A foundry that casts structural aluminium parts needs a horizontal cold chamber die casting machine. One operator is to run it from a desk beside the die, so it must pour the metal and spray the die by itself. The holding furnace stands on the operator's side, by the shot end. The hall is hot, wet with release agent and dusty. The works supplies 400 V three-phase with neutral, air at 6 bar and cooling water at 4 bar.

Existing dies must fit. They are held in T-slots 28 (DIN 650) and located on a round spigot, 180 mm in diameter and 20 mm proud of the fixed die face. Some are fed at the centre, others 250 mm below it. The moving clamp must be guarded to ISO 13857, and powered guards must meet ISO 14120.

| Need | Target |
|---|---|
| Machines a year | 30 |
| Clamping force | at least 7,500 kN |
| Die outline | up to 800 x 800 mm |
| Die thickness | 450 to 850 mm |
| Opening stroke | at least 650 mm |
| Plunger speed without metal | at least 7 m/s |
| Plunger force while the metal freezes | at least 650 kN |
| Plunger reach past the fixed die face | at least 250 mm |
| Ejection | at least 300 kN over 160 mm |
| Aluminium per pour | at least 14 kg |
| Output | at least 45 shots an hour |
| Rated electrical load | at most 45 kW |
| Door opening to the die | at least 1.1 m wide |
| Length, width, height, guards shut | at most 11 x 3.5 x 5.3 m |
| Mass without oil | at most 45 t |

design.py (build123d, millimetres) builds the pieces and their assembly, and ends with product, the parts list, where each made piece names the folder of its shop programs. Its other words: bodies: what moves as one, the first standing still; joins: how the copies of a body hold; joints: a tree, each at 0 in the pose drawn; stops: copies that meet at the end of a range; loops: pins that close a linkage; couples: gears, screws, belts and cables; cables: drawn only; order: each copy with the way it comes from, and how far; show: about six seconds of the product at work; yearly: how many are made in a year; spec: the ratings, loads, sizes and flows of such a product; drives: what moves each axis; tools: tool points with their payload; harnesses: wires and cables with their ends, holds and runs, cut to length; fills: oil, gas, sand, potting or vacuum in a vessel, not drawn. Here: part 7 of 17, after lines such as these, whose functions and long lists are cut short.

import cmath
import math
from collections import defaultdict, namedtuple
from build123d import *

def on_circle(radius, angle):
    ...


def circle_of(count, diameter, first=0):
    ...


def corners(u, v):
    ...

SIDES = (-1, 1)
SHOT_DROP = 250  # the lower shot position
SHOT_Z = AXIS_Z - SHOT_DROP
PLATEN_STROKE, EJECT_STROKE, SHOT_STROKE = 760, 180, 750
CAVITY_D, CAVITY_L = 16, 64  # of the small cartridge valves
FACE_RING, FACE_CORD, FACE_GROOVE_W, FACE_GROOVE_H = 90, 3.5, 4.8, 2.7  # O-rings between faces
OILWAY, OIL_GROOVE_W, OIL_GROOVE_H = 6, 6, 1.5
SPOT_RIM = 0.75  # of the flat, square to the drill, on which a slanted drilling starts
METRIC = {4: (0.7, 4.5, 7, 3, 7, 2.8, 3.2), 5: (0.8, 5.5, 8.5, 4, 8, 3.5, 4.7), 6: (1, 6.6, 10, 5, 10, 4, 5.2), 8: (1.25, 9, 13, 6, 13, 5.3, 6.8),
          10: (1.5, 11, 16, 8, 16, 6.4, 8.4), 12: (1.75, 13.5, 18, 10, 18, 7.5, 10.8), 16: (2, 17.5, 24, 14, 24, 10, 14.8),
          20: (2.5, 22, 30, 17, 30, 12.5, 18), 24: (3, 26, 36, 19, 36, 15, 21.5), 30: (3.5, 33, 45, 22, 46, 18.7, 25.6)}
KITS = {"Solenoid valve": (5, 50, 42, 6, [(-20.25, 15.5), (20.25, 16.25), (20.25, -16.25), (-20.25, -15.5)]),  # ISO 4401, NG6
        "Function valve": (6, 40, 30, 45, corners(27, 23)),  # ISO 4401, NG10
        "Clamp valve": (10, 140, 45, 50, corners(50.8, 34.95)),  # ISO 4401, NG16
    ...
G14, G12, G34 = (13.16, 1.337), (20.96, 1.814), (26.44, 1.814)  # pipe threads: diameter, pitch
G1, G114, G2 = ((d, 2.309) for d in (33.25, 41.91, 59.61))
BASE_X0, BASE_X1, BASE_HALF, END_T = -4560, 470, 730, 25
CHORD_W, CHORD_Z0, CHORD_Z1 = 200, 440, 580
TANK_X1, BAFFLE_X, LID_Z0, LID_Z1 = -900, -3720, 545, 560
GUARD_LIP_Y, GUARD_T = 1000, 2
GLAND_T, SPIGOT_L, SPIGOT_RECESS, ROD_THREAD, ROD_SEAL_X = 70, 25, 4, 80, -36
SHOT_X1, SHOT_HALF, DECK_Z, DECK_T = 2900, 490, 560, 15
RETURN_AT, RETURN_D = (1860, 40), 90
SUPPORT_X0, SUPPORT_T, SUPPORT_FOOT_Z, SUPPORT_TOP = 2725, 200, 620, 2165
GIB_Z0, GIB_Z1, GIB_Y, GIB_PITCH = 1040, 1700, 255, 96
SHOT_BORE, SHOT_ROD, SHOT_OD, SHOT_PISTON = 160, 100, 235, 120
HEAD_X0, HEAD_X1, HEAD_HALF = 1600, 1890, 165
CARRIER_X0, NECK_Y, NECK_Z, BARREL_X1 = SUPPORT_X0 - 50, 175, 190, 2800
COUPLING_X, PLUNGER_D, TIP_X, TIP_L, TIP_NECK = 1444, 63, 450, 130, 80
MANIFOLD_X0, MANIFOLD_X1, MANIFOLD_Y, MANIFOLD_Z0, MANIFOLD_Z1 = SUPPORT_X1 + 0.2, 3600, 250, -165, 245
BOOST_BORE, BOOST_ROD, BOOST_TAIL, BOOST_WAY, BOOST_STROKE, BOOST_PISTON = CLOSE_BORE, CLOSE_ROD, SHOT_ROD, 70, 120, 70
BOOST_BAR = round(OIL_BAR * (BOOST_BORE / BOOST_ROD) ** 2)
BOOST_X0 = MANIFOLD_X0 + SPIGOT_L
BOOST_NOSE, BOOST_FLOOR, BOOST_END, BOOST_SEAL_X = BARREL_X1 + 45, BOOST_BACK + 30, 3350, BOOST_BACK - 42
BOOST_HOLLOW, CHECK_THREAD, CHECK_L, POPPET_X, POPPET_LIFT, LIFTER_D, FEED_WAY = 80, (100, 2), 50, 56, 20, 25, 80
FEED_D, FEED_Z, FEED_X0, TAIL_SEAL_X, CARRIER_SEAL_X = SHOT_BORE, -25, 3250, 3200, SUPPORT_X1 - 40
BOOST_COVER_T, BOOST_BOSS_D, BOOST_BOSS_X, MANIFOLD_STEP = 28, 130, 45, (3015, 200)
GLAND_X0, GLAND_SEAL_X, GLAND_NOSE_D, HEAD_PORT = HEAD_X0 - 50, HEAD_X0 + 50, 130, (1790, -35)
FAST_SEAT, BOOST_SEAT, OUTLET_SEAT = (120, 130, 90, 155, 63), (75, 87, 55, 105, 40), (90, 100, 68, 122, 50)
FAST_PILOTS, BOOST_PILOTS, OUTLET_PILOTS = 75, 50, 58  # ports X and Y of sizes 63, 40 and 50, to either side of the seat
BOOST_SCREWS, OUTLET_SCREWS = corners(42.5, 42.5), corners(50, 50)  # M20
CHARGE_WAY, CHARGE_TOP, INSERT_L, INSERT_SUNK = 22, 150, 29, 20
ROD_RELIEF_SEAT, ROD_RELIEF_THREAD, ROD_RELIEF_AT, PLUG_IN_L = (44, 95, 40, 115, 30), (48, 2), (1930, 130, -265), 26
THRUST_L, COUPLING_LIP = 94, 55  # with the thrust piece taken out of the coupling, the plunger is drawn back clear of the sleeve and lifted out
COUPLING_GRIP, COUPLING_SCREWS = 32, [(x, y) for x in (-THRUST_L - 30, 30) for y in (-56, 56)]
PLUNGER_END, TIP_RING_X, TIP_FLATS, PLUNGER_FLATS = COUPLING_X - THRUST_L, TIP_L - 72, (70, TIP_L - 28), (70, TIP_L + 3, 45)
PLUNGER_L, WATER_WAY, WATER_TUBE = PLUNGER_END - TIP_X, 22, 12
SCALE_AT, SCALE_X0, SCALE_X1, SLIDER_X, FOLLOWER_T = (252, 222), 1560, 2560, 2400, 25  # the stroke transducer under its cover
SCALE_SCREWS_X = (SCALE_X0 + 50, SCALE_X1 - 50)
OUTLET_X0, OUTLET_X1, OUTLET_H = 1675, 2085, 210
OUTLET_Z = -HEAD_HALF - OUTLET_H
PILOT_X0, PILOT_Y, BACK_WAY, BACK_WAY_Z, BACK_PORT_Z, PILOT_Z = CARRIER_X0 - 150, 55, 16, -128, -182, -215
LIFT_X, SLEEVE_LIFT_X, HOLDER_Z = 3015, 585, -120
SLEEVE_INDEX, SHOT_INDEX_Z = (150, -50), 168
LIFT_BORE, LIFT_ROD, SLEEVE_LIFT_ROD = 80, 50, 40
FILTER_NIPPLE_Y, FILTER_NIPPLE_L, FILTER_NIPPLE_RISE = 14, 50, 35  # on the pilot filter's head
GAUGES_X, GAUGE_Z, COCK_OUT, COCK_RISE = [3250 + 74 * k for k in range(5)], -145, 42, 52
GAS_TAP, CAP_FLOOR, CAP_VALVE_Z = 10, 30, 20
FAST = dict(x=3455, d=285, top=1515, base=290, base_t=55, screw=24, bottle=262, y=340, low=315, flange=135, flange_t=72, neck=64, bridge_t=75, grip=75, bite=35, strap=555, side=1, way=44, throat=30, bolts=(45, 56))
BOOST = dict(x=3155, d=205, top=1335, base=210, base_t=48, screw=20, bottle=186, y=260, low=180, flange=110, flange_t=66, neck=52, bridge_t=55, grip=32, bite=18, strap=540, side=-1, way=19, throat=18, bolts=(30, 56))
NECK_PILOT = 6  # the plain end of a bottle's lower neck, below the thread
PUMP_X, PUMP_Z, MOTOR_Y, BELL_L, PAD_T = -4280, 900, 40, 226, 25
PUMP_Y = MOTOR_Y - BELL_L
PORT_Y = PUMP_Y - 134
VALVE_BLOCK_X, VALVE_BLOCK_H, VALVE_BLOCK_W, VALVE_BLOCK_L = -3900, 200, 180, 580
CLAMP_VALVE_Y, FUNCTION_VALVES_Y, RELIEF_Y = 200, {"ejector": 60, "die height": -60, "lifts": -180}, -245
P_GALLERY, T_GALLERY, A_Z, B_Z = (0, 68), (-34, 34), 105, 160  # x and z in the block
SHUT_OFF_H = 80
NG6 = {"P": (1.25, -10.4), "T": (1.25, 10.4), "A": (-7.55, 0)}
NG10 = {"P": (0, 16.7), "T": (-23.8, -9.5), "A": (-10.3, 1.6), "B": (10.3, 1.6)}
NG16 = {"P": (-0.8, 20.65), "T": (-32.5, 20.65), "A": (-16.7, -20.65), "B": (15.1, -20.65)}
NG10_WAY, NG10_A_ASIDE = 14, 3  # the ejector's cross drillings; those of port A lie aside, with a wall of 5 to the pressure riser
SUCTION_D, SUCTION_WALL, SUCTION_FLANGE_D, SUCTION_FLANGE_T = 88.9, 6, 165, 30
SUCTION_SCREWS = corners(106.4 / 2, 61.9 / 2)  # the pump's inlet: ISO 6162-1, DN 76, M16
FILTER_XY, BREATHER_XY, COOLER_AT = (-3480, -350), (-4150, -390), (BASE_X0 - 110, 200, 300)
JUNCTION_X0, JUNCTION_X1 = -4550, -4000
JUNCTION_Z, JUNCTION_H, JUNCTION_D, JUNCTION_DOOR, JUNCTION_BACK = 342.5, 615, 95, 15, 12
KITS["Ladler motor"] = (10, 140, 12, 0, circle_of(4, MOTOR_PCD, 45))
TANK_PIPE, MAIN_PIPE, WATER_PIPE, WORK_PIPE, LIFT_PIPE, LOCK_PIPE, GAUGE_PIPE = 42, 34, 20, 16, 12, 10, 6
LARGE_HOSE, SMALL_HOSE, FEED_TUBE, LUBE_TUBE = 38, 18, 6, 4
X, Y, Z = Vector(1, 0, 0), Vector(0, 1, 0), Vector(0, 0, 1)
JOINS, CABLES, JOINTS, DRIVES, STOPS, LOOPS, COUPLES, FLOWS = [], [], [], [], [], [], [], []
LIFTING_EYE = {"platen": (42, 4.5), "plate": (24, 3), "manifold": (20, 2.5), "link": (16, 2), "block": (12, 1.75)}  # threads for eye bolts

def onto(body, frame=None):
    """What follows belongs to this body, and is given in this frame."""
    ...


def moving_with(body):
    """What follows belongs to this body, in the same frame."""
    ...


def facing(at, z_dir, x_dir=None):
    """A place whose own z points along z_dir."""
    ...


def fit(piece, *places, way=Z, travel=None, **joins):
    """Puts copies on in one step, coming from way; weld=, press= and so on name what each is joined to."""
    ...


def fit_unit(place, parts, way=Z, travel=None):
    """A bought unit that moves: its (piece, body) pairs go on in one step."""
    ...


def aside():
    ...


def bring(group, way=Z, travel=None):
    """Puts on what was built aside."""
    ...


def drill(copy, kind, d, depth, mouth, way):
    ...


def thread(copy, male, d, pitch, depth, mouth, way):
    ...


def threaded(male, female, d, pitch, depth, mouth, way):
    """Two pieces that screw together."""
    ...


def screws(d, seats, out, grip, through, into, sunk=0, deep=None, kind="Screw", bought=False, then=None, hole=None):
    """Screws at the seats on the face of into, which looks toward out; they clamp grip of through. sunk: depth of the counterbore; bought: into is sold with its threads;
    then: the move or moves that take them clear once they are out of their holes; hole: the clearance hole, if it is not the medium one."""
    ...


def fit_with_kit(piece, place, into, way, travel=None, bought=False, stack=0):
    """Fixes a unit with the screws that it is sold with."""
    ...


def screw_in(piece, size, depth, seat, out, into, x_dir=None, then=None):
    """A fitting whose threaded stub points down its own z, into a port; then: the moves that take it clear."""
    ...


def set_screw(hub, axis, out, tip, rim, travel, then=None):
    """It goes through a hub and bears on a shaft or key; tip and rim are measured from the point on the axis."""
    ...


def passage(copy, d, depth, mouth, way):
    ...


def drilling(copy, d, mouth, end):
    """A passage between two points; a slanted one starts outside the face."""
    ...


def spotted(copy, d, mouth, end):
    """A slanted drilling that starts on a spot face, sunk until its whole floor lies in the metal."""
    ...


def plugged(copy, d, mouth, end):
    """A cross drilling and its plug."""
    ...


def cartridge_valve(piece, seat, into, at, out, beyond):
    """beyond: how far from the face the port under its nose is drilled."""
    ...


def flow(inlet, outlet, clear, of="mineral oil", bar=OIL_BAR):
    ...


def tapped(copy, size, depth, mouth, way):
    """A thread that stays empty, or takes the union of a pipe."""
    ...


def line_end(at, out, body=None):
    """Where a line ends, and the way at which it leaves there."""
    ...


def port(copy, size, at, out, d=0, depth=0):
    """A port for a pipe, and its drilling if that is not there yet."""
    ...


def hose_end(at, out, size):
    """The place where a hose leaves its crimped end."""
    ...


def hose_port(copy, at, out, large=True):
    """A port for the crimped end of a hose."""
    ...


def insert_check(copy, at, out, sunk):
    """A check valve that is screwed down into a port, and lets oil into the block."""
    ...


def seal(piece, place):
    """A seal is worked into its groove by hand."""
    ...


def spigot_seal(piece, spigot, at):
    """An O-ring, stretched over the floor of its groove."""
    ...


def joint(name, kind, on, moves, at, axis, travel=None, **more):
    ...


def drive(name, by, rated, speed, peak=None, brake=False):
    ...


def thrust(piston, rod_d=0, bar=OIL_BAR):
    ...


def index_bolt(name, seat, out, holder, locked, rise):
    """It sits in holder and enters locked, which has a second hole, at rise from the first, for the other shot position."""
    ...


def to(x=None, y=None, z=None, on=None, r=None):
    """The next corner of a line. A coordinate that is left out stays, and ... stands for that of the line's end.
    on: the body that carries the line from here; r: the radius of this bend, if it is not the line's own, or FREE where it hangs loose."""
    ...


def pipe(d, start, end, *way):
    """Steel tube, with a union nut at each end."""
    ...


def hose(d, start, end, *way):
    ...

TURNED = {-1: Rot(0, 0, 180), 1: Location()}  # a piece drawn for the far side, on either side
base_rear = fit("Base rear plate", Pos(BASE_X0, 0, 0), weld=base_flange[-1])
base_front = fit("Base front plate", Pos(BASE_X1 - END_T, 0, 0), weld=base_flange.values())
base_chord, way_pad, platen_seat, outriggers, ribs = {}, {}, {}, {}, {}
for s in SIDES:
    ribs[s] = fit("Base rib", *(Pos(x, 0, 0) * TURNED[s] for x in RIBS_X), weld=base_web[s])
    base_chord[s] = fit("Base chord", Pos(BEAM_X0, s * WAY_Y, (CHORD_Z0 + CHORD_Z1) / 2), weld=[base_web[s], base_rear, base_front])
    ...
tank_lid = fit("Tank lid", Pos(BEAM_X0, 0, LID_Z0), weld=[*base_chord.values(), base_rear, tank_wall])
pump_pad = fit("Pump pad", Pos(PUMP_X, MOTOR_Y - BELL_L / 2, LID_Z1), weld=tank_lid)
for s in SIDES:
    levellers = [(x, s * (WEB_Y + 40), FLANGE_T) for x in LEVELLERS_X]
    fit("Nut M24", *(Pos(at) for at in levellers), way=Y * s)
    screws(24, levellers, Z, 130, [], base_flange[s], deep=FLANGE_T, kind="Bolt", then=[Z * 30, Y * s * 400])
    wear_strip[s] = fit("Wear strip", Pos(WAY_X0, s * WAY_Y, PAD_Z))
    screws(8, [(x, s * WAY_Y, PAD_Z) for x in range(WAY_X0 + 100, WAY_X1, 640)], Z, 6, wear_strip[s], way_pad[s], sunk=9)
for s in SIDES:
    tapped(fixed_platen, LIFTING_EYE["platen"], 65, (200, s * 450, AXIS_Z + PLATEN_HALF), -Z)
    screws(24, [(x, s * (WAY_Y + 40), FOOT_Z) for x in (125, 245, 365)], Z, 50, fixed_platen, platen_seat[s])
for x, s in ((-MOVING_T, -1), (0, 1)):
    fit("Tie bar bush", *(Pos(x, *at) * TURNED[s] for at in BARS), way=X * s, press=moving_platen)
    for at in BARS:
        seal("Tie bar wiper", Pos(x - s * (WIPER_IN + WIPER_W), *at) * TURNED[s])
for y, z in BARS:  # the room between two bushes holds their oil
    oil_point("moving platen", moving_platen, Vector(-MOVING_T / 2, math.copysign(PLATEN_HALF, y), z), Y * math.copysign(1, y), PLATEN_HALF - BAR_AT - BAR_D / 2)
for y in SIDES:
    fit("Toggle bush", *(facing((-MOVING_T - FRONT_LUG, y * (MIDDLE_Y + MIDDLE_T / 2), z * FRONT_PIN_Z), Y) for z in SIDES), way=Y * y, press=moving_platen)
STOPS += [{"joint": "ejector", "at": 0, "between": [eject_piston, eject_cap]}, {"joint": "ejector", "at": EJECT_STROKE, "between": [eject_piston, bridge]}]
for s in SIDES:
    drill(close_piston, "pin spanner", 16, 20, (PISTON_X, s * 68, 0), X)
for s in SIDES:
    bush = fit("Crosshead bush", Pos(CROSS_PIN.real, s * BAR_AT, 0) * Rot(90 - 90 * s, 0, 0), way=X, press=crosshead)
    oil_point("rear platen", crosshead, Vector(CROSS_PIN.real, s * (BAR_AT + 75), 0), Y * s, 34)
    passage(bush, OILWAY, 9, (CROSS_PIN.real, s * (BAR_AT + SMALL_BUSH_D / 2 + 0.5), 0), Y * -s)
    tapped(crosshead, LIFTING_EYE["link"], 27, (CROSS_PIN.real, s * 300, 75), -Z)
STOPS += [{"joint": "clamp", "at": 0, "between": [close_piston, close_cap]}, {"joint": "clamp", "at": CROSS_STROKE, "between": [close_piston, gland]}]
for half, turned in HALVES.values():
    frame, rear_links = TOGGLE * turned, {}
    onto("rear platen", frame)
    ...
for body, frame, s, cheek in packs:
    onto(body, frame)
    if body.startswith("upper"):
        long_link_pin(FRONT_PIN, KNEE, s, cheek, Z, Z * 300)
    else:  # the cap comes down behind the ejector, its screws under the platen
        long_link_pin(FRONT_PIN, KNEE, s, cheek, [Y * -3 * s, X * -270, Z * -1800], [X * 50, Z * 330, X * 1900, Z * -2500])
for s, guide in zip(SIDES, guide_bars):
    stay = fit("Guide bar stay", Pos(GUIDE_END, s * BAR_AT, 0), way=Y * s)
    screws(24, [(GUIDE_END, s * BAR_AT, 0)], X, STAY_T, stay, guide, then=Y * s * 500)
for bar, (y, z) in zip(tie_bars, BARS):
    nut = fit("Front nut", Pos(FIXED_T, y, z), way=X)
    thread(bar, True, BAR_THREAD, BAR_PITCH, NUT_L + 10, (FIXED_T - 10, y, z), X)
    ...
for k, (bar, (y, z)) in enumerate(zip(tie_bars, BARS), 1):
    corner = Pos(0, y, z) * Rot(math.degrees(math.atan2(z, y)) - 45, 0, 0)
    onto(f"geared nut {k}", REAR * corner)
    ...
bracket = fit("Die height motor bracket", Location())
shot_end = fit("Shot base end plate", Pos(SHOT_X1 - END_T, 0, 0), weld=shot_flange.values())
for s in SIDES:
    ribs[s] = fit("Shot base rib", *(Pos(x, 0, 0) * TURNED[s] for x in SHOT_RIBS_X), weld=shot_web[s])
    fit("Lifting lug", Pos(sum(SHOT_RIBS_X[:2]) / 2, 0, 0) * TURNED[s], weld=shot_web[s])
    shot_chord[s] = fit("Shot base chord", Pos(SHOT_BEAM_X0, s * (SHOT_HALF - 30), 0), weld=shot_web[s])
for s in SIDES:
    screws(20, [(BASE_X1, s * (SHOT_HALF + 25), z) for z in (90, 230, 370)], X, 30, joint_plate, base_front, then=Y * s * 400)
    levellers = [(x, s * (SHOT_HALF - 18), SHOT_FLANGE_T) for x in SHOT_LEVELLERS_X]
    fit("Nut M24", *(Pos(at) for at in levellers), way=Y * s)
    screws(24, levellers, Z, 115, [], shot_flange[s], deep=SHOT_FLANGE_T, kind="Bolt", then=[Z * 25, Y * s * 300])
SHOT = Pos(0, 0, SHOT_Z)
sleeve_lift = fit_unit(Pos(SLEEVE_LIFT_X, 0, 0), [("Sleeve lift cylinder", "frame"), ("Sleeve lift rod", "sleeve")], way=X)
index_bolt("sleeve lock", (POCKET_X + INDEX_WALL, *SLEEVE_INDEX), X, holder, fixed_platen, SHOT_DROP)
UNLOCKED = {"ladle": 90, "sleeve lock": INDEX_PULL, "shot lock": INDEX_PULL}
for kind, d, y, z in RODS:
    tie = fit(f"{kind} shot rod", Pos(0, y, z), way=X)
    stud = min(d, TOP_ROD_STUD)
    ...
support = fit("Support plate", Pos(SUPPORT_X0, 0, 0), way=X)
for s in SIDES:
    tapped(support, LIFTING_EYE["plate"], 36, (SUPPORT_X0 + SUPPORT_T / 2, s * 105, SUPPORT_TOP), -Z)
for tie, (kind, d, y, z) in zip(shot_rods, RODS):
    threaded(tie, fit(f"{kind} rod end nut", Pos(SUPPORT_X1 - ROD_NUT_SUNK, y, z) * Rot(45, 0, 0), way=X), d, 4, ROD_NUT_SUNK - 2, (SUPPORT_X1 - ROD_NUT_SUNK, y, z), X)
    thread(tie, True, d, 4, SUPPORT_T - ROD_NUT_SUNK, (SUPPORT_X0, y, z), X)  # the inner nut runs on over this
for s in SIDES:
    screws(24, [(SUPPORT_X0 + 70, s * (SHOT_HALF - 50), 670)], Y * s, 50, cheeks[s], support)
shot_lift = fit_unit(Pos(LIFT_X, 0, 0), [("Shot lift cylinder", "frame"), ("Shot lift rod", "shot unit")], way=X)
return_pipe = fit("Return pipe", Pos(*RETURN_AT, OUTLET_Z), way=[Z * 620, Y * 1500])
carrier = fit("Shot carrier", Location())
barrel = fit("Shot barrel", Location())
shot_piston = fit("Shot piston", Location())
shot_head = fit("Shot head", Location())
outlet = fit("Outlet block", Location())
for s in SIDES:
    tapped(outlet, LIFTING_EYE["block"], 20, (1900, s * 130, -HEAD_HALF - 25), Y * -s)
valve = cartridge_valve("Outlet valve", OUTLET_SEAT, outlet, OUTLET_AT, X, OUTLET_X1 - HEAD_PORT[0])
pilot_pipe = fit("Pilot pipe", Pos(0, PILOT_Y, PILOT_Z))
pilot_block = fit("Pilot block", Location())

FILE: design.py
passage(pilot_pipe, BACK_WAY + 2, PILOT_X0 - OUTLET_X1 + 24, (PILOT_X0, PILOT_Y, PILOT_Z), -X)
BACK_CROSS_X = HEAD_PORT[0] + 29
drilling(outlet, 20, (OUTLET_X1 - PLUG_IN_L, PILOT_Y, PILOT_Z), (BACK_CROSS_X - BACK_WAY / 2, PILOT_Y, PILOT_Z))
plugged(outlet, BACK_WAY, (BACK_CROSS_X, 130, PILOT_Z), (BACK_CROSS_X, HEAD_PORT[1], PILOT_Z))
screws(12, [(CARRIER_X0, y, BACK_PORT_Z) for y in (-80, -10)], -X, 90, pilot_block, carrier, sunk=60, deep=20)
screws(8, [(PILOT_X0, PILOT_Y + s * 33, PILOT_Z) for s in SIDES], -X, 23, pilot_pipe, pilot_block)
bring("shot cylinder", [X * -260, Z * 100, Y * 1500])
screws(10, [(RETURN_AT[0] + s * 62, RETURN_AT[1], OUTLET_Z) for s in SIDES], -Z, 18, return_pipe, outlet, deep=12, then=[Z * -100, Y * 1500])
aside()
manifold = fit("Shot manifold", Location())
for s in SIDES:
    tapped(manifold, LIFTING_EYE["manifold"], 30, (3285, s * 130, MANIFOLD_Z1), -Z)
seal("Shot rod seal", Pos(TAIL_SEAL_X, 0, 0))
onto("intensifier", SHOT)
aside()
booster = fit("Intensifier piston", Location())
seal("Closing piston seal", Pos(BOOST_SEAL_X, 0, 0))
passage(booster, BOOST_HOLLOW, BOOST_END - BOOST_NOSE, (BOOST_END, 0, 0), -X)
drill(booster, "port", CHECK_THREAD[0], CHECK_L + 6, (BOOST_NOSE, 0, 0), X)
threaded(fit("Check valve", Pos(BOOST_NOSE, 0, 0), way=-X), booster, *CHECK_THREAD, CHECK_L, (BOOST_NOSE, 0, 0), X)
bring("intensifier", -X)
onto("shot unit", SHOT)
bring("shot manifold", X)
for s in SIDES:
    screws(30, [(MANIFOLD_X0, s * 135, k * 125) for k in SIDES], -X, 215, carrier, manifold, sunk=MANIFOLD_X0 - CARRIER_X0 - 215, deep=45, then=Y * s * 1000)
screws(10, [(LIFT_X, s * 44, MANIFOLD_Z0) for s in SIDES], -Z, 18, shot_lift[1], manifold, deep=12)
aside()
boost_cover = fit("Intensifier cover", Pos(MANIFOLD_X1, 0, FEED_Z))
spigot_seal("Shot O-ring", boost_cover, (MANIFOLD_X1 - SPIGOT_L / 2, 0, FEED_Z))
screw_in("Poppet lifter", (20, 2.5), 30, (MANIFOLD_X1 - SPIGOT_L, 0, 0), -X, boost_cover)
bring("intensifier cover", X)
screws(24, [(MANIFOLD_X1, *at) for at in [*corners(125, 110), (0, 160), (-140, 0), (140, 0)]], X, BOOST_COVER_T, boost_cover, manifold)
onto("frame")
for s in SIDES:
    gib = fit("Carrier gib", Pos(SUPPORT_X0, s * GIB_Y, (GIB_Z0 + GIB_Z1) / 2) * Rot(90 - 90 * s, 0, 0), way=Y * s)
    screws(24, [(SUPPORT_X0, s * GIB_Y, (GIB_Z0 + GIB_Z1) / 2 + k * GIB_PITCH) for k in range(-3, 4)], -X, SUPPORT_X0 - CARRIER_X0 + 16.2, gib, support)
    if s < 0:
        index_bolt("shot lock", (SUPPORT_X0 - 28, -GIB_Y - 40, SHOT_Z + SHOT_INDEX_Z), -Y, gib, carrier, -SHOT_DROP)

# Plunger
onto("plunger", SHOT)
aside()
plunger = fit("Plunger rod", Pos(TIP_X, 0, 0))
passage(plunger, WATER_WAY, PLUNGER_L - TIP_RING_X - 30, (TIP_X + TIP_RING_X - 8, 0, 0), X)
passage(plunger, WATER_TUBE + 0.2, PLUNGER_L - TIP_RING_X - 2, (TIP_X + TIP_RING_X - 8, 0, 0), X)
spigot_seal("Neck O-ring", plunger, (TIP_X + TIP_RING_X, 0, 0))
WATER_PORTS = {PLUNGER_END - 14: 47, PLUNGER_END - 43: PLUNGER_D / 2}  # feed and return: the hoses pass through the coupling's cap
TIP_WATER = [port(plunger, G14, Vector(x, 0, radius), Z, 8, radius) for x, radius in WATER_PORTS.items()]
flow((PLUNGER_END - 14, 0, 40), (PLUNGER_END - 43, 0, 25), 4, "water", 4)
fit("Plunger water tube", Pos(TIP_X, 0, 0), way=-X, travel=900, glue=plunger)  # its cold end is set in retaining compound, which also parts feed from return
tip = fit("Plunger tip", Pos(TIP_X, 0, 0), way=-X)
thread(plunger, True, 48, 3, 44, (TIP_X + TIP_L - 50, 0, 0), X)
thread(tip, False, 48, 3, 53, (TIP_X + TIP_L, 0, 0), -X)
bring("plunger", [X * (THRUST_L - 4), Y * 1500])
coupling_base = fit("Coupling base", Pos(COUPLING_X, 0, 0) * Rot(180, 0, 0), way=-Z, travel=300)
fit("Thrust piece", Pos(COUPLING_X, 0, 0), travel=300)
aside()
coupling_cap = fit("Coupling cap", Pos(COUPLING_X, 0, 0))
follower = fit("Follower arm", Pos(COUPLING_X + COUPLING_LIP, 0, 0), way=X)
screws(12, [(COUPLING_X + COUPLING_LIP, *on_circle(62, angle)) for angle in (62, 118)], X, FOLLOWER_T, follower, coupling_cap)
bring("coupling cap", [Z * 55, X * -20, Z * 300])
for x in WATER_PORTS:
    drill(coupling_cap, "clearance", 17, 50, (x, 0, 75), -Z)
screws(12, [(COUPLING_X + x, y, 0) for x, y in COUPLING_SCREWS], Z, COUPLING_GRIP, coupling_cap, coupling_base, sunk=35, then=[Z * 20, Y * -1000])
joint("shot height", "slide", "frame", "shot unit", (SUPPORT_X0 + SUPPORT_T / 2, 0, 0), Z, (0, SHOT_DROP), after=UNLOCKED)
joint("shot", "slide", "shot unit", "plunger", (HEAD_X1, 0, 0), -X, (0, SHOT_STROKE))
joint("intensifier", "slide", "shot unit", "intensifier", (BOOST_X0, 0, 0), -X, (0, BOOST_STROKE), after={"shot": SHOT_STROKE})
drive("shot height", shot_lift, thrust(LIFT_BORE), 10, brake=True)  # its brake is the counterbalance valve
drive("sleeve height", sleeve_lift, thrust(LIFT_BORE, LIFT_ROD), 10, brake=True)  # moved and held by the oil that is shut in between the two lifts
drive("shot", (barrel, shot_piston), thrust(SHOT_BORE), 8000, peak=thrust(SHOT_BORE, bar=BOOST_BAR))
drive("intensifier", (manifold, booster), thrust(BOOST_BORE), 1500)
STOPS += [{"joint": "shot", "at": 0, "between": [shot_piston, carrier]}, {"joint": "shot", "at": SHOT_STROKE, "between": [shot_piston, shot_head]},
          {"joint": "intensifier", "at": 0, "between": [booster, manifold]}, {"joint": "intensifier", "at": BOOST_STROKE, "between": [booster, carrier]}]

# Valves and gauges of the shot unit
onto("shot unit", SHOT)
bracket = fit("Scale cover bracket", Pos(1745, 0, 0), way=Y)
screws(10, [(1745 + s * 80, HEAD_HALF, 70) for s in SIDES], Y, 8, bracket, shot_head)
aside()
scale_cover = fit("Scale cover", Location())
shot_scale = fit_unit(Pos(0, *SCALE_AT), [("Shot transducer", "shot unit"), ("Shot transducer slider", "plunger")], way=-Z)
screws(6, [(x, 298, SCALE_AT[1]) for x in SCALE_SCREWS_X], Y, 2, scale_cover, shot_scale[0], bought=True)
bring("stroke transducer", Z, 300)
screws(6, [(1745 + s * 80, 298, 185) for s in SIDES], Y, 2, scale_cover, bracket, deep=10)
moving_with("plunger")
screws(8, [(COUPLING_X + COUPLING_LIP + FOLLOWER_T, *SCALE_AT)], -X, FOLLOWER_T, follower, shot_scale[1], bought=True)
moving_with("shot unit")
FRONT = -MANIFOLD_Y
FAST_AT, BOOST_AT = Vector(3430, FRONT, 112), Vector(3138, FRONT, 88)
valve = cartridge_valve("Fast shot valve", FAST_SEAT, manifold, FAST_AT, -Y, MANIFOLD_Y + 20)
drilling(manifold, BOOST_WAY, (FAST["x"], 0, MANIFOLD_Z1), (FAST["x"], 0, FAST_AT.Z))  # from the accumulator to its nose
drilling(manifold, FEED_WAY, FAST_AT + Z * 7, (FAST_AT.X, -40, -57))  # and from its side to the feed chamber
flow((FAST["x"], 0, MANIFOLD_Z1 + 200), FAST_AT + Y * (FAST_SEAT[3] + 10), 50)
flow(FAST_AT + Vector(0, 60, -48), (BARREL_X1 + 7, 0, 45), 12)
for u, v in circle_of(8, 184, 22.5):
    screws(20, [FAST_AT + Vector(u, 0, v)], -Y, 34, valve, manifold, sunk=14, deep=26, then=[Vector(u, 0, v) * 0.5, Y * -600])
valve = cartridge_valve("Intensifier valve", BOOST_SEAT, manifold, BOOST_AT, -Y, MANIFOLD_Y - 20)
screws(20, [BOOST_AT + Vector(u, 0, v) for u, v in BOOST_SCREWS], -Y, 32, valve, manifold, sunk=13)
drilling(manifold, 40, (BOOST["x"], 0, MANIFOLD_Z1), BOOST_AT + Vector(0, 38, 24))  # from the accumulator to its side
flow((BOOST["x"], 0, MANIFOLD_Z1 + 200), BOOST_AT + Vector(0, 45, -30), 12)
flow(BOOST_AT + Y * (BOOST_SEAT[3] + 10), (BOOST_FLOOR - 10, 0, -90), 20)
VENT_AT = Vector(BOOST_X0 + 40, MANIFOLD_Y, 0)  # of the room before the intensifier's piston
screw_in("Breather", G1, 14, VENT_AT, Y, manifold)
drilling(manifold, 12, VENT_AT, (BOOST_X0 + 9, BOOST_BORE / 2 - 3, 0))
SENSOR_AT = Vector(3135, FRONT, -105)
screw_in("Pressure sensor", G14, 12, SENSOR_AT, -Y, manifold)
drilling(manifold, OILWAY, SENSOR_AT, SENSOR_AT + Y * (MANIFOLD_Y - 10))
# From below: pump oil that charges the accumulators, slow shot, plunger back, and the drain of the pilot and safety valves
CHARGE_AT, SLOW_AT, BACK_AT, TANK_AT = (3495, -104), (3395, -60), (3490, 60), (3210, -178)
CHARGE_Y, CHARGE_Z, DUMP_Y, DUMP_Z = -205, 186, TANK_AT[1], -100
FILTER_PORTS_Z = (CHARGE_Z, 140)
for at, d, top in ((SLOW_AT, 25, FEED_Z - 30), (BACK_AT, 25, BACK_WAY_Z + 8), (TANK_AT, 14, DUMP_Z + 8)):
    drilling(manifold, d, (*at, MANIFOLD_Z0), (*at, top))
drilling(manifold, BACK_WAY, (MANIFOLD_X0, PILOT_Y, BACK_WAY_Z), (GAUGES_X[4] + 4, PILOT_Y, BACK_WAY_Z))
drilling(manifold, CHARGE_WAY, (*CHARGE_AT, MANIFOLD_Z0 + INSERT_SUNK + INSERT_L), (*CHARGE_AT, CHARGE_TOP + 8))
drilling(manifold, CHARGE_WAY - 2, (FAST["x"], 0, MANIFOLD_Z1), (*CHARGE_AT, CHARGE_TOP))  # from the mouth of the accumulator's port
drilling(manifold, 12, (MANIFOLD_X1, CHARGE_Y, CHARGE_Z), (3240, CHARGE_Y, CHARGE_Z))  # stored oil, to pilot filter, dump, seat valve and bleed
drilling(manifold, 10, (FAST["x"], MANIFOLD_Y, CHARGE_Z), (FAST["x"], CHARGE_Y, CHARGE_Z))
drilling(manifold, 8, (MANIFOLD_X1, CHARGE_Y, FILTER_PORTS_Z[1]), (3540, CHARGE_Y, FILTER_PORTS_Z[1]))  # filtered oil, to the fast shot's pilot valve
spotted(manifold, OILWAY, FAST_AT + X * FAST_PILOTS, (3545, CHARGE_Y, FILTER_PORTS_Z[1]))
flow((*CHARGE_AT, MANIFOLD_Z0 + 5), (FAST["x"], 0, MANIFOLD_Z1 + 200), 18)
flow((*BACK_AT, MANIFOLD_Z0 + 5), (HEAD_X1, 0, -57), 12)
spotted(manifold, OILWAY, BOOST_AT - X * BOOST_PILOTS, BOOST_AT + Vector(-32, 78, 0))  # X of the intensifier valve, from its own accumulator
flow((BOOST["x"], 0, MANIFOLD_Z1 + 200), BOOST_AT + Vector(2 - BOOST_PILOTS, 8, 0), 4)


def safety_valve(at, out):
    """A cartridge whose waist lies in a gallery, and whose nose shuts the drilling beyond it."""
    passage(manifold, CAVITY_D, CAVITY_L, at, -out)
    screw_in("Safety valve", G12, 14, at, out, manifold)


BLEED_AT = Vector(3255, FRONT, CHARGE_Z)
safety_valve(BLEED_AT, -Y)
for at in (FAST_AT - X * FAST_PILOTS, BOOST_AT + X * BOOST_PILOTS, BLEED_AT):  # Y of both shot valves, and the hand bleed, drain to the tank gallery
    drilling(manifold, OILWAY, at, (at.X, DUMP_Y, at.Z))
    plugged(manifold, 7, (at.X, DUMP_Y, MANIFOLD_Z1), (at.X, DUMP_Y, DUMP_Z))
    flow((at.X, DUMP_Y - 4, at.Z), (*TANK_AT, MANIFOLD_Z0 + 5), 4, bar=10)
DUMP_AT = Vector(3323, -160, MANIFOLD_Z0)  # the valve that empties the accumulators when the power is off
RESET_AT = Vector(BOOST_FLOOR + 3, MANIFOLD_Y, DUMP_Z - NG6["T"][0])  # the valve that lets the oil out from behind the intensifier after a shot
DUMP_P, DUMP_T = (DUMP_AT + Vector(NG6[mark][0], -NG6[mark][1], 0) for mark in "PT")
RESET_P, RESET_T = (RESET_AT + Vector(NG6[mark][1], 0, NG6[mark][0]) for mark in "PT")
drilling(manifold, 7, DUMP_P, (DUMP_P.X, CHARGE_Y, CHARGE_Z))
spotted(manifold, OILWAY, DUMP_T, (DUMP_T.X + 25, DUMP_Y, DUMP_Z))
drilling(manifold, 7, RESET_P, (RESET_P.X, 25, DUMP_Z))
drilling(manifold, 7, RESET_T, (RESET_T.X, DUMP_Y, DUMP_Z))
plugged(manifold, 10, (MANIFOLD_X1, DUMP_Y, DUMP_Z), (RESET_T.X - 3, DUMP_Y, DUMP_Z))
flow(RESET_T - Y * 5, (*TANK_AT, MANIFOLD_Z0 + 5), 6, bar=10)
GAUGED = [(BOOST_FLOOR - 6, -10, -105), (DUMP_P.X, -157, -116), (*SLOW_AT, -120), (GAUGES_X[3], DUMP_Y, DUMP_Z), (GAUGES_X[4], PILOT_Y, BACK_WAY_Z)]  # intensifier, accumulators, shot, tank line, return stroke
for x, source in zip(GAUGES_X, map(Vector, GAUGED)):
    in_port = Vector(x, FRONT + 6, GAUGE_Z)  # the drill crosses the port's axis in the middle of the thread, and so clears it
    mouth = in_port - (source - in_port) * (in_port.Y - FRONT) / (source.Y - in_port.Y)
    if x == GAUGES_X[0]:  # the one to the intensifier starts on a spot face in the port's floor
        drill(manifold, "start", 5 + 2 * SPOT_RIM, 21, mouth, (source - mouth).normalized())
    drilling(manifold, 5, mouth, source)
    cock = screw_in("Gauge cock", G14, 12, (x, FRONT, GAUGE_Z), -Y, manifold)
    screw_in("Pressure gauge", G14, 12, (x, FRONT - COCK_OUT, GAUGE_Z + COCK_RISE), Z, cock)


def solenoid_valve(at, out, along, into, bought=False):
    """A valve on a subplate NG6, ISO 4401."""
    return fit_with_kit("Solenoid valve", facing(at, out, along), into, out, 300, bought)


solenoid_valve(DUMP_AT, -Z, X, manifold)
solenoid_valve(RESET_AT, Y, Z, manifold)

# On the far side each accumulator has a sealed safety valve, which blows into the tank gallery. The intensifier's accumulator is filled through a seat valve
# that shuts at the set pressure, and so sets the pressure on the metal; it opens without current, so that dump and bleed empty both
FAST_SAFETY_AT, BOOST_SAFETY_AT = Vector(FAST["x"], MANIFOLD_Y, CHARGE_Z), Vector(3148, MANIFOLD_Y, CHARGE_Z)
FILL_AT, BOOST_SENSOR_AT = Vector(3292, MANIFOLD_Y, 110), Vector(3148, MANIFOLD_Y, 130)
FILL_P, FILL_A = (FILL_AT + Vector(NG6[mark][0], 0, -NG6[mark][1]) for mark in "PA")
for at in (FAST_SAFETY_AT, BOOST_SAFETY_AT):
    safety_valve(at, Y)
drilling(manifold, 10, BOOST_SAFETY_AT, (BOOST_SAFETY_AT.X, -94, CHARGE_Z))
plugged(manifold, 10, (MANIFOLD_X1, -CHARGE_Y, CHARGE_Z), (BOOST_SAFETY_AT.X, -CHARGE_Y, CHARGE_Z))
plugged(manifold, 12, (RESET_T.X, -CHARGE_Y, MANIFOLD_Z1), (RESET_T.X, -CHARGE_Y, DUMP_Z - 4))
flow(FAST_SAFETY_AT - Vector(30, MANIFOLD_Y + CHARGE_Y, 0), (*TANK_AT, MANIFOLD_Z0 + 5), 6, bar=10)
solenoid_valve(FILL_AT, Y, X, manifold)
drilling(manifold, 7, FILL_P, (FILL_P.X, CHARGE_Y, CHARGE_Z))
spotted(manifold, OILWAY, FILL_A, (BOOST_SAFETY_AT.X, 0, CHARGE_Z))
flow(FILL_A + Vector(-4, -8, 2), (BOOST["x"], 0, MANIFOLD_Z1 + 200), 5)
screw_in("Pressure sensor", G14, 12, BOOST_SENSOR_AT, Y, manifold)
drilling(manifold, OILWAY, BOOST_SENSOR_AT, (BOOST_SENSOR_AT.X, -170, BOOST_SENSOR_AT.Z))
bracket = fit("Filter bracket", Pos(MANIFOLD_X1, -205, MANIFOLD_Z0 - 22), way=X)
screws(8, [(MANIFOLD_X1, -205 + s * 22, MANIFOLD_Z0 + 14) for s in SIDES], X, 6, bracket, manifold)
FILTER_AT = Vector(MANIFOLD_X1 + 88, -205, MANIFOLD_Z0 - 22)
pilot_filter = fit("Pilot filter", Pos(FILTER_AT), way=-Z)
screws(8, [FILTER_AT + Y * 25 * s for s in SIDES], Z, 6, bracket, pilot_filter, bought=True)

# Accumulator banks
for name, bank in (("Fast shot", FAST), ("Intensifier", BOOST)):
    onto("shot unit", SHOT * Pos(bank["x"], 0, MANIFOLD_Z1))
    top, side, rail_x = bank["top"], bank["side"], bank["d"] / 2 + 22
    aside()
    vessel = fit(f"{name} accumulator", Location())
    seal("Face O-ring", Pos(0, 0, FACE_GROOVE_H / 2))
    seal("Face O-ring", Pos(0, 0, top - FACE_GROOVE_H / 2))
    gas = fit(f"{name} gas bridge", Pos(0, 0, top))
    screws(16, [(*at, top) for at in corners(*bank["bolts"])[::2]], Z, 36, gas, vessel, sunk=bank["bridge_t"] - 36, bought=True)
    level, half = top + bank["bridge_t"] / 2, bank["flange"] / 2 - 2
    for y in (130, -200) if bank is FAST else (130,):  # charging valve, and the large bank's vent valve
        screw_in("Needle valve", G12, 14, (half, y, level), X, gas)
        drilling(gas, GAS_TAP, (half, y, level), (0, y, level))
    screw_in("Pressure gauge", G14, 12, (-half, 105, level), -X, gas, x_dir=Z)
    drilling(gas, GAS_TAP, (-half, 105, level), (0, 105, level))
    for y in (-bank["y"], 0, bank["y"]):
        drilling(gas, bank["throat"] if y else bank["way"] - 1, (0, y, top), (0, y, level))
        if y:
            flow((0, y, top - 300), (0, 0, top - 300), bank["throat"] - 4, "nitrogen")
    plugged(gas, bank["way"], (0, -bank["y"] - half, level), (0, bank["y"] + bank["way"] / 2, level))
    rail = fit(f"{name} bottle rail", Pos(side * rail_x, 0, bank["strap"]) * TURNED[side], way=X * side)
    screws(12, [(side * rail_x, s * 25, bank["strap"]) for s in SIDES], X * side, 6, rail, vessel, bought=True, deep=24)
    for s in SIDES:
        y, foot = s * bank["y"], bank["low"] - 28 - bank["flange_t"]
        aside()
        flask = fit(f"{name} bottle", Pos(0, y, 0))
        for z in (foot + CAP_FLOOR + FACE_GROOVE_H / 2, top - FACE_GROOVE_H / 2):
            seal("Neck O-ring", Pos(0, y, z))
        flange = fit(f"{name} bottle flange", Pos(0, y, top - bank["flange_t"]))
        threaded(flask, flange, bank["neck"], 2, bank["flange_t"], (0, y, top), -Z)
        cap = fit(f"{name} drain cap", Pos(0, y, foot), way=-Z)
        threaded(flask, cap, bank["neck"], 2, bank["flange_t"] - CAP_FLOOR - NECK_PILOT, (0, y, foot + CAP_FLOOR + NECK_PILOT), Z)
        drain = Vector(bank["flange"] / 2 - 4, y, foot + CAP_VALVE_Z)
        drill(cap, "spot face", 36, 5, drain + X * 5, -X)
        screw_in("Needle valve", G12, 14, drain, X, cap, x_dir=-Z)
        drilling(cap, OILWAY, drain, (-OILWAY / 2, y, drain.Z))
        drilling(cap, OILWAY - 1, (0, y, foot + CAP_FLOOR), (0, y, drain.Z))
        bring(f"{name} bottle {s}".lower(), Y * s)
        grip = bank["grip"]
        screws(12, [(u, y + v, top) for u, v in circle_of(2, bank["flange"] - 27, 45)], Z, grip, gas, flange, sunk=bank["bridge_t"] - grip, deep=bank["bite"])
        strap = fit(f"{name} strap", Pos(0, y, bank["strap"]) * TURNED[side], way=X * -side)
        for leg in (y + k * (bank["bottle"] / 2 + 5) for k in SIDES):
            drill(rail, "clearance", 11, 6, (side * rail_x, leg, bank["strap"]), X * side)
            thread(strap, True, 10, 1.5, 24, (side * rail_x, leg, bank["strap"]), X * side)
            fit("Nut M10", facing((side * (rail_x + 6), leg, bank["strap"]), X * side), way=X * side)
    bring(f"{name} bank".lower(), Z, 1800)
    reach = bank["base"] / 2 - bank["screw"]
    for u, v in corners(reach, reach):
        screws(bank["screw"], [(u, v, 0)], Z, bank["base_t"], vessel, manifold)

# Hoses of the shot unit: they hang in loops of five diameters' radius, which open as it is lifted
onto("shot unit", SHOT)
UNDER = {at: hose_port(manifold, (*at, MANIFOLD_Z0), -Z) for at in (BACK_AT, SLOW_AT)}
UNDER[TANK_AT] = hose_port(manifold, (*TANK_AT, MANIFOLD_Z0), -Z, False)
insert_check(manifold, (*CHARGE_AT, MANIFOLD_Z0), -Z, INSERT_SUNK)  # behind the hose's end: it keeps the accumulators' oil in if the hose bursts
UNDER[CHARGE_AT] = hose_end((*CHARGE_AT, MANIFOLD_Z0), -Z, G1)

NIPPLE_OUT = X.rotate(Axis.Y, -FILTER_NIPPLE_RISE)
for s, z in zip(SIDES, FILTER_PORTS_Z):  # through the pilot filter and back
    nipple = line_end(FILTER_AT + Vector(40, s * FILTER_NIPPLE_Y, -30) + NIPPLE_OUT * FILTER_NIPPLE_L, NIPPLE_OUT)
    hose(14, hose_port(manifold, (MANIFOLD_X1, CHARGE_Y, z), X, False), nipple, to(MANIFOLD_X1 + 295 - 8 * s, ..., r=140), to(z=MANIFOLD_Z0 + 65 - 6 * s, r=140))
onto("frame")
return_valve = fit_with_kit("Return valve", facing((SHOT_X1, 330, 250), X, Y), shot_end, X)
hose(LARGE_HOSE, UNDER[BACK_AT], hose_port(return_valve, (SHOT_X1 + 105, 330, 230), X), to(3850, 190, 30, on="frame", r=215))
hose(LARGE_HOSE, UNDER[CHARGE_AT], hose_port(shot_end, (SHOT_X1, -400, 515), X), to(3630, -270, 260, on="frame", r=205))
hose(LARGE_HOSE, UNDER[SLOW_AT], hose_port(shot_end, (SHOT_X1, 200, 490), X), to(3600, 80, 290, on="frame", r=190))
hose(SMALL_HOSE, UNDER[TANK_AT], hose_port(shot_end, (SHOT_X1, -300, 470), X, False), to(3400, -245, 655, on="frame", r=125), to(3385, -280, 430, r=125))
for (y, z), d, valve_y, back in (((200, 490), 25, 306, 120), ((-400, 515), MAIN_PIPE, 352, 190)):  # the return valve feeds these two ports of the end plate by pipes inside the base
    for at in ((SHOT_X1, y, z), (SHOT_X1, valve_y, 250)):
        passage(shot_end, min(d - 5, 25), END_T, at, -X)
    pipe(d, line_end((SHOT_X1 - END_T, valve_y, 250), -X), line_end((SHOT_X1 - END_T, y, z), -X), to(x=SHOT_X1 - back), to(y=..., z=...))
for y, z, d in ((-300, 470, 14), (330, 215, 25)):  # the manifold's and the return valve's ways into the sump
    passage(shot_end, d, END_T, (SHOT_X1, y, z), -X)

# Power unit
onto("frame")
PAD_TOP = LID_Z1 + PAD_T
INLET = Pos(PUMP_X, PORT_Y, PUMP_Z - 80)
aside()
suction_pipe = fit("Suction pipe", INLET)
suction = fit("Suction flange", INLET, weld=suction_pipe)
seal("Face O-ring", facing(INLET.position - Z * FACE_GROOVE_H / 2, Z))
bring("suction pipe")
drill(tank_lid, "clearance", 90, LID_Z1 - LID_Z0, (PUMP_X, PORT_Y, LID_Z1), -Z)
aside()
bell = fit("Bell housing", Pos(PUMP_X, MOTOR_Y, PUMP_Z))
MOTOR = facing((PUMP_X, MOTOR_Y, PUMP_Z), -Y)
aside()
pump_motor = fit_unit(MOTOR, [("Pump motor", "frame"), ("Pump motor shaft", "pump rotor")])
onto("pump rotor")
coupling = fit("Pump coupling", MOTOR, way=-Y)


set_screw(coupling, Vector(PUMP_X, MOTOR_Y - 100, PUMP_Z), X, 34, 68, 300)
onto("frame")
bring("pump motor", Y)
for u, v in circle_of(8, 400, 22.5):
    screws(16, [(PUMP_X + u, MOTOR_Y, PUMP_Z + v)], Y, 20, pump_motor[0], bell, deep=20, then=Vector(u, 0, v) * 3 if v > -100 else X * u * 9)
pump = fit_unit(facing((PUMP_X, PUMP_Y, PUMP_Z), Y, -X), [("Vane pump", "frame"), ("Vane pump shaft", "pump rotor")], way=-Y)
moving_with("pump rotor")
set_screw(coupling, Vector(PUMP_X, PUMP_Y + 41, PUMP_Z), -X, 19.3, 68, 300)
moving_with("frame")
screws(16, [(PUMP_X + s * 90.5, PUMP_Y, PUMP_Z) for s in SIDES], -Y, 18, pump[0], bell, deep=22)
bring("pump set", [Z * 80, X * -900])
screws(16, [(PUMP_X + u, MOTOR_Y - BELL_L / 2 + v, PAD_TOP) for u, v in corners(195, 50)], Z, 18, bell, pump_pad, sunk=10, deep=22)
for s in SIDES:
    screws(16, [(PUMP_X + v, PORT_Y + u, PUMP_Z - 80) for u, v in SUCTION_SCREWS if s * v > 0], -Z, SUCTION_FLANGE_T, suction, pump[0], bought=True, deep=30, then=[X * s * 100, Z * 600])
joint("pump", "hinge", "frame", "pump rotor", (PUMP_X, MOTOR_Y, PUMP_Z), Y)
drive("pump", pump_motor, 239, 8880, peak=600)  # 240 L/min; the relief valve unloads it between moves: 400 N m for seconds at 140 bar, 145 N m rms in a cycle

# Valve block: a pressure gallery from the pump's end and a tank gallery from the other; the lines leave from its side toward the clamp
BLOCK = Vector(VALVE_BLOCK_X, 0, LID_Z1)
BLOCK_SIDE, BLOCK_END, VALVES_Z = VALVE_BLOCK_W / 2, VALVE_BLOCK_L / 2, LID_Z1 + VALVE_BLOCK_H
valve_block = fit("Clamp valve block", Pos(BLOCK), way=[Z * 100, Y * -1500])
screws(12, [BLOCK + Vector(u, v, 0) for u, v in corners(65, 122)], Z, 95, valve_block, tank_lid, sunk=VALVE_BLOCK_H - 95, deep=15)
for s in SIDES:
    tapped(valve_block, LIFTING_EYE["block"], 20, BLOCK + Vector(s * 55, s * 270, VALVE_BLOCK_H), -Z)
P_IN, T_OUT = BLOCK + Vector(P_GALLERY[0], -BLOCK_END, P_GALLERY[1]), BLOCK + Vector(T_GALLERY[0], BLOCK_END, T_GALLERY[1])
passage(valve_block, 25, VALVE_BLOCK_L - 50, P_IN, Y)
passage(valve_block, 30, VALVE_BLOCK_L - 32, T_OUT, -Y)
WORK_PORTS = {}
for name, y, pattern, d in (("clamp", CLAMP_VALVE_Y, NG16, 17.5), *((name, y, NG10, 11) for name, y in FUNCTION_VALVES_Y.items())):
    for mark, (u, v) in pattern.items():
        z = {"P": P_GALLERY[1], "T": T_GALLERY[1], "A": A_Z - d / 4, "B": B_Z - d / 4}[mark]
        passage(valve_block, d, VALVE_BLOCK_H - z, BLOCK + Vector(u, y + v, VALVE_BLOCK_H), -Z)
        if mark in "AB":
            WORK_PORTS[name, mark] = BLOCK + Vector(BLOCK_SIDE, y + v - (NG10_A_ASIDE if pattern is NG10 and mark == "A" else 0), z + d / 4)
            passage(valve_block, {"clamp": 20, "ejector": NG10_WAY}.get(name, 10), BLOCK_SIDE - u, WORK_PORTS[name, mark], -X)
        if name == "clamp":
            mouth = {"P": P_IN + Y * 5, "T": T_OUT - Y * 5}[mark] if mark in "PT" else WORK_PORTS[name, mark] - X * 5
            flow(mouth, BLOCK + Vector(u, y + v, VALVE_BLOCK_H - 5), 16)
shut_off = fit("Closing shut-off valve", Pos(VALVE_BLOCK_X, CLAMP_VALVE_Y, VALVES_Z), travel=250)
for u, v in KITS["Clamp valve"][4]:
    drill(shut_off, "clearance", METRIC[10][1], SHUT_OFF_H, (VALVE_BLOCK_X + u, CLAMP_VALVE_Y + v, VALVES_Z), Z)
fit_with_kit("Clamp valve", Pos(VALVE_BLOCK_X, CLAMP_VALVE_Y, VALVES_Z + SHUT_OFF_H), valve_block, Z, 250, stack=SHUT_OFF_H)
for y in FUNCTION_VALVES_Y.values():
    fit_with_kit("Function valve", Pos(VALVE_BLOCK_X, y, VALVES_Z), valve_block, [Z * 400, Y * -1500])
RELIEF_AT, GAUGE_PORT = BLOCK + Vector(-BLOCK_SIDE, RELIEF_Y, T_GALLERY[1]), BLOCK + Vector(0, RELIEF_Y, VALVE_BLOCK_H)
relief = fit("Relief valve", facing(RELIEF_AT, -X), way=[X * -85, Z * 40, Y * -1000])  # its nose sits between the two galleries
drill(valve_block, "port", G1[0], 23, RELIEF_AT, X)
threaded(relief, valve_block, *G1, 16, RELIEF_AT, X)
passage(valve_block, 25, 62, RELIEF_AT, X)
passage(valve_block, 18, BLOCK_SIDE - 62, RELIEF_AT + X * 62, X)
passage(valve_block, 18, VALVE_BLOCK_H - T_GALLERY[1], GAUGE_PORT, -Z)
SHOT_SUPPLY = BLOCK + Vector(BLOCK_SIDE, 0, P_GALLERY[1])
passage(valve_block, 25, BLOCK_SIDE, SHOT_SUPPLY, -X)
shot_supply = port(valve_block, G1, SHOT_SUPPLY, X)
work = {key: port(valve_block, {"clamp": G1, "ejector": G34}.get(key[0], G12), at, X) for key, at in WORK_PORTS.items()}
lock_supply = {mark: port(valve_block, G14, BLOCK + Vector(BLOCK_SIDE, RELIEF_Y + 30, z), X, 6, BLOCK_SIDE - x) for mark, (x, z) in zip("PT", (P_GALLERY, T_GALLERY))}
clamp_test = port(valve_block, G14, WORK_PORTS["clamp", "A"] - X * VALVE_BLOCK_W, -X, 6, BLOCK_SIDE + NG16["A"][0])

# Tank fittings, lubrication and air
screw_in("Breather", G1, 14, (*BREATHER_XY, LID_Z1), Z, tank_lid, then=[Z * 20, Y * -1000])
cooler = fit("Oil cooler", Pos(COOLER_AT), way=-X)
screws(12, [(BASE_X0, COOLER_AT[1] + u, COOLER_AT[2] + v) for u, v in corners(260, 105)], -X, 15, cooler, base_rear, deep=15)
LEVEL_AT = Vector(BASE_X0, -450, 280)
fit_with_kit("Level gauge", facing(LEVEL_AT, -X, Y), base_rear, -X)
for s in SIDES:
    passage(base_rear, 6, END_T, LEVEL_AT + Z * 105 * s, X)
AIR_AT = Vector(-4300, BASE_HALF, 510)
air_station = fit_with_kit("Air station", facing(AIR_AT, Y, -X), base_chord[1], Y)
lube_pump = fit_with_kit("Lubrication pump", facing((-3850, BASE_HALF, 510), Y, -X), base_chord[1], Y)
fit_with_kit("Lubricant distributor", facing((BASE_X1, -665, 335), X), base_front, X)
JUNCTION_X = (JUNCTION_X0 + JUNCTION_X1) / 2
junction = fit("Base junction box", facing((JUNCTION_X, -BASE_HALF, JUNCTION_Z), -Y), way=-Y)
screws(8, [(JUNCTION_X + s * 160, 45 - BASE_HALF, CHORD_Z1) for s in SIDES], Z, 8, junction, base_chord[-1])
gauge_panel = fit("Gauge panel", Pos(JUNCTION_X, -BASE_HALF, 650))
screws(6, [(JUNCTION_X + s * 100, -BASE_HALF - 7.5, 650) for s in SIDES], Z, 2, gauge_panel, junction, bought=True, then=Y * 300)
PANEL_OUT = Vector(0, -120, 30).normalized()


def panel_gauge(at, out, panel, nut_way):
    gauge = fit("Panel gauge", facing(at, out), way=out)
    drill(panel, "clearance", 63.3, 4, Vector(at) + out, -out)
    threaded(gauge, fit("Gauge ring nut", facing(Vector(at) - out * GUARD_T, -out), way=nut_way), 63, 1.5, 8, Vector(at) - out * GUARD_T, -out)


for s in SIDES:
    at = Vector(JUNCTION_X + s * 55, -BASE_HALF - 90, 710)
    panel_gauge(at, PANEL_OUT, gauge_panel, [PANEL_OUT * -32, X * s * 300])
conduit = fit("Conduit", Location(), way=-Y, travel=1400)
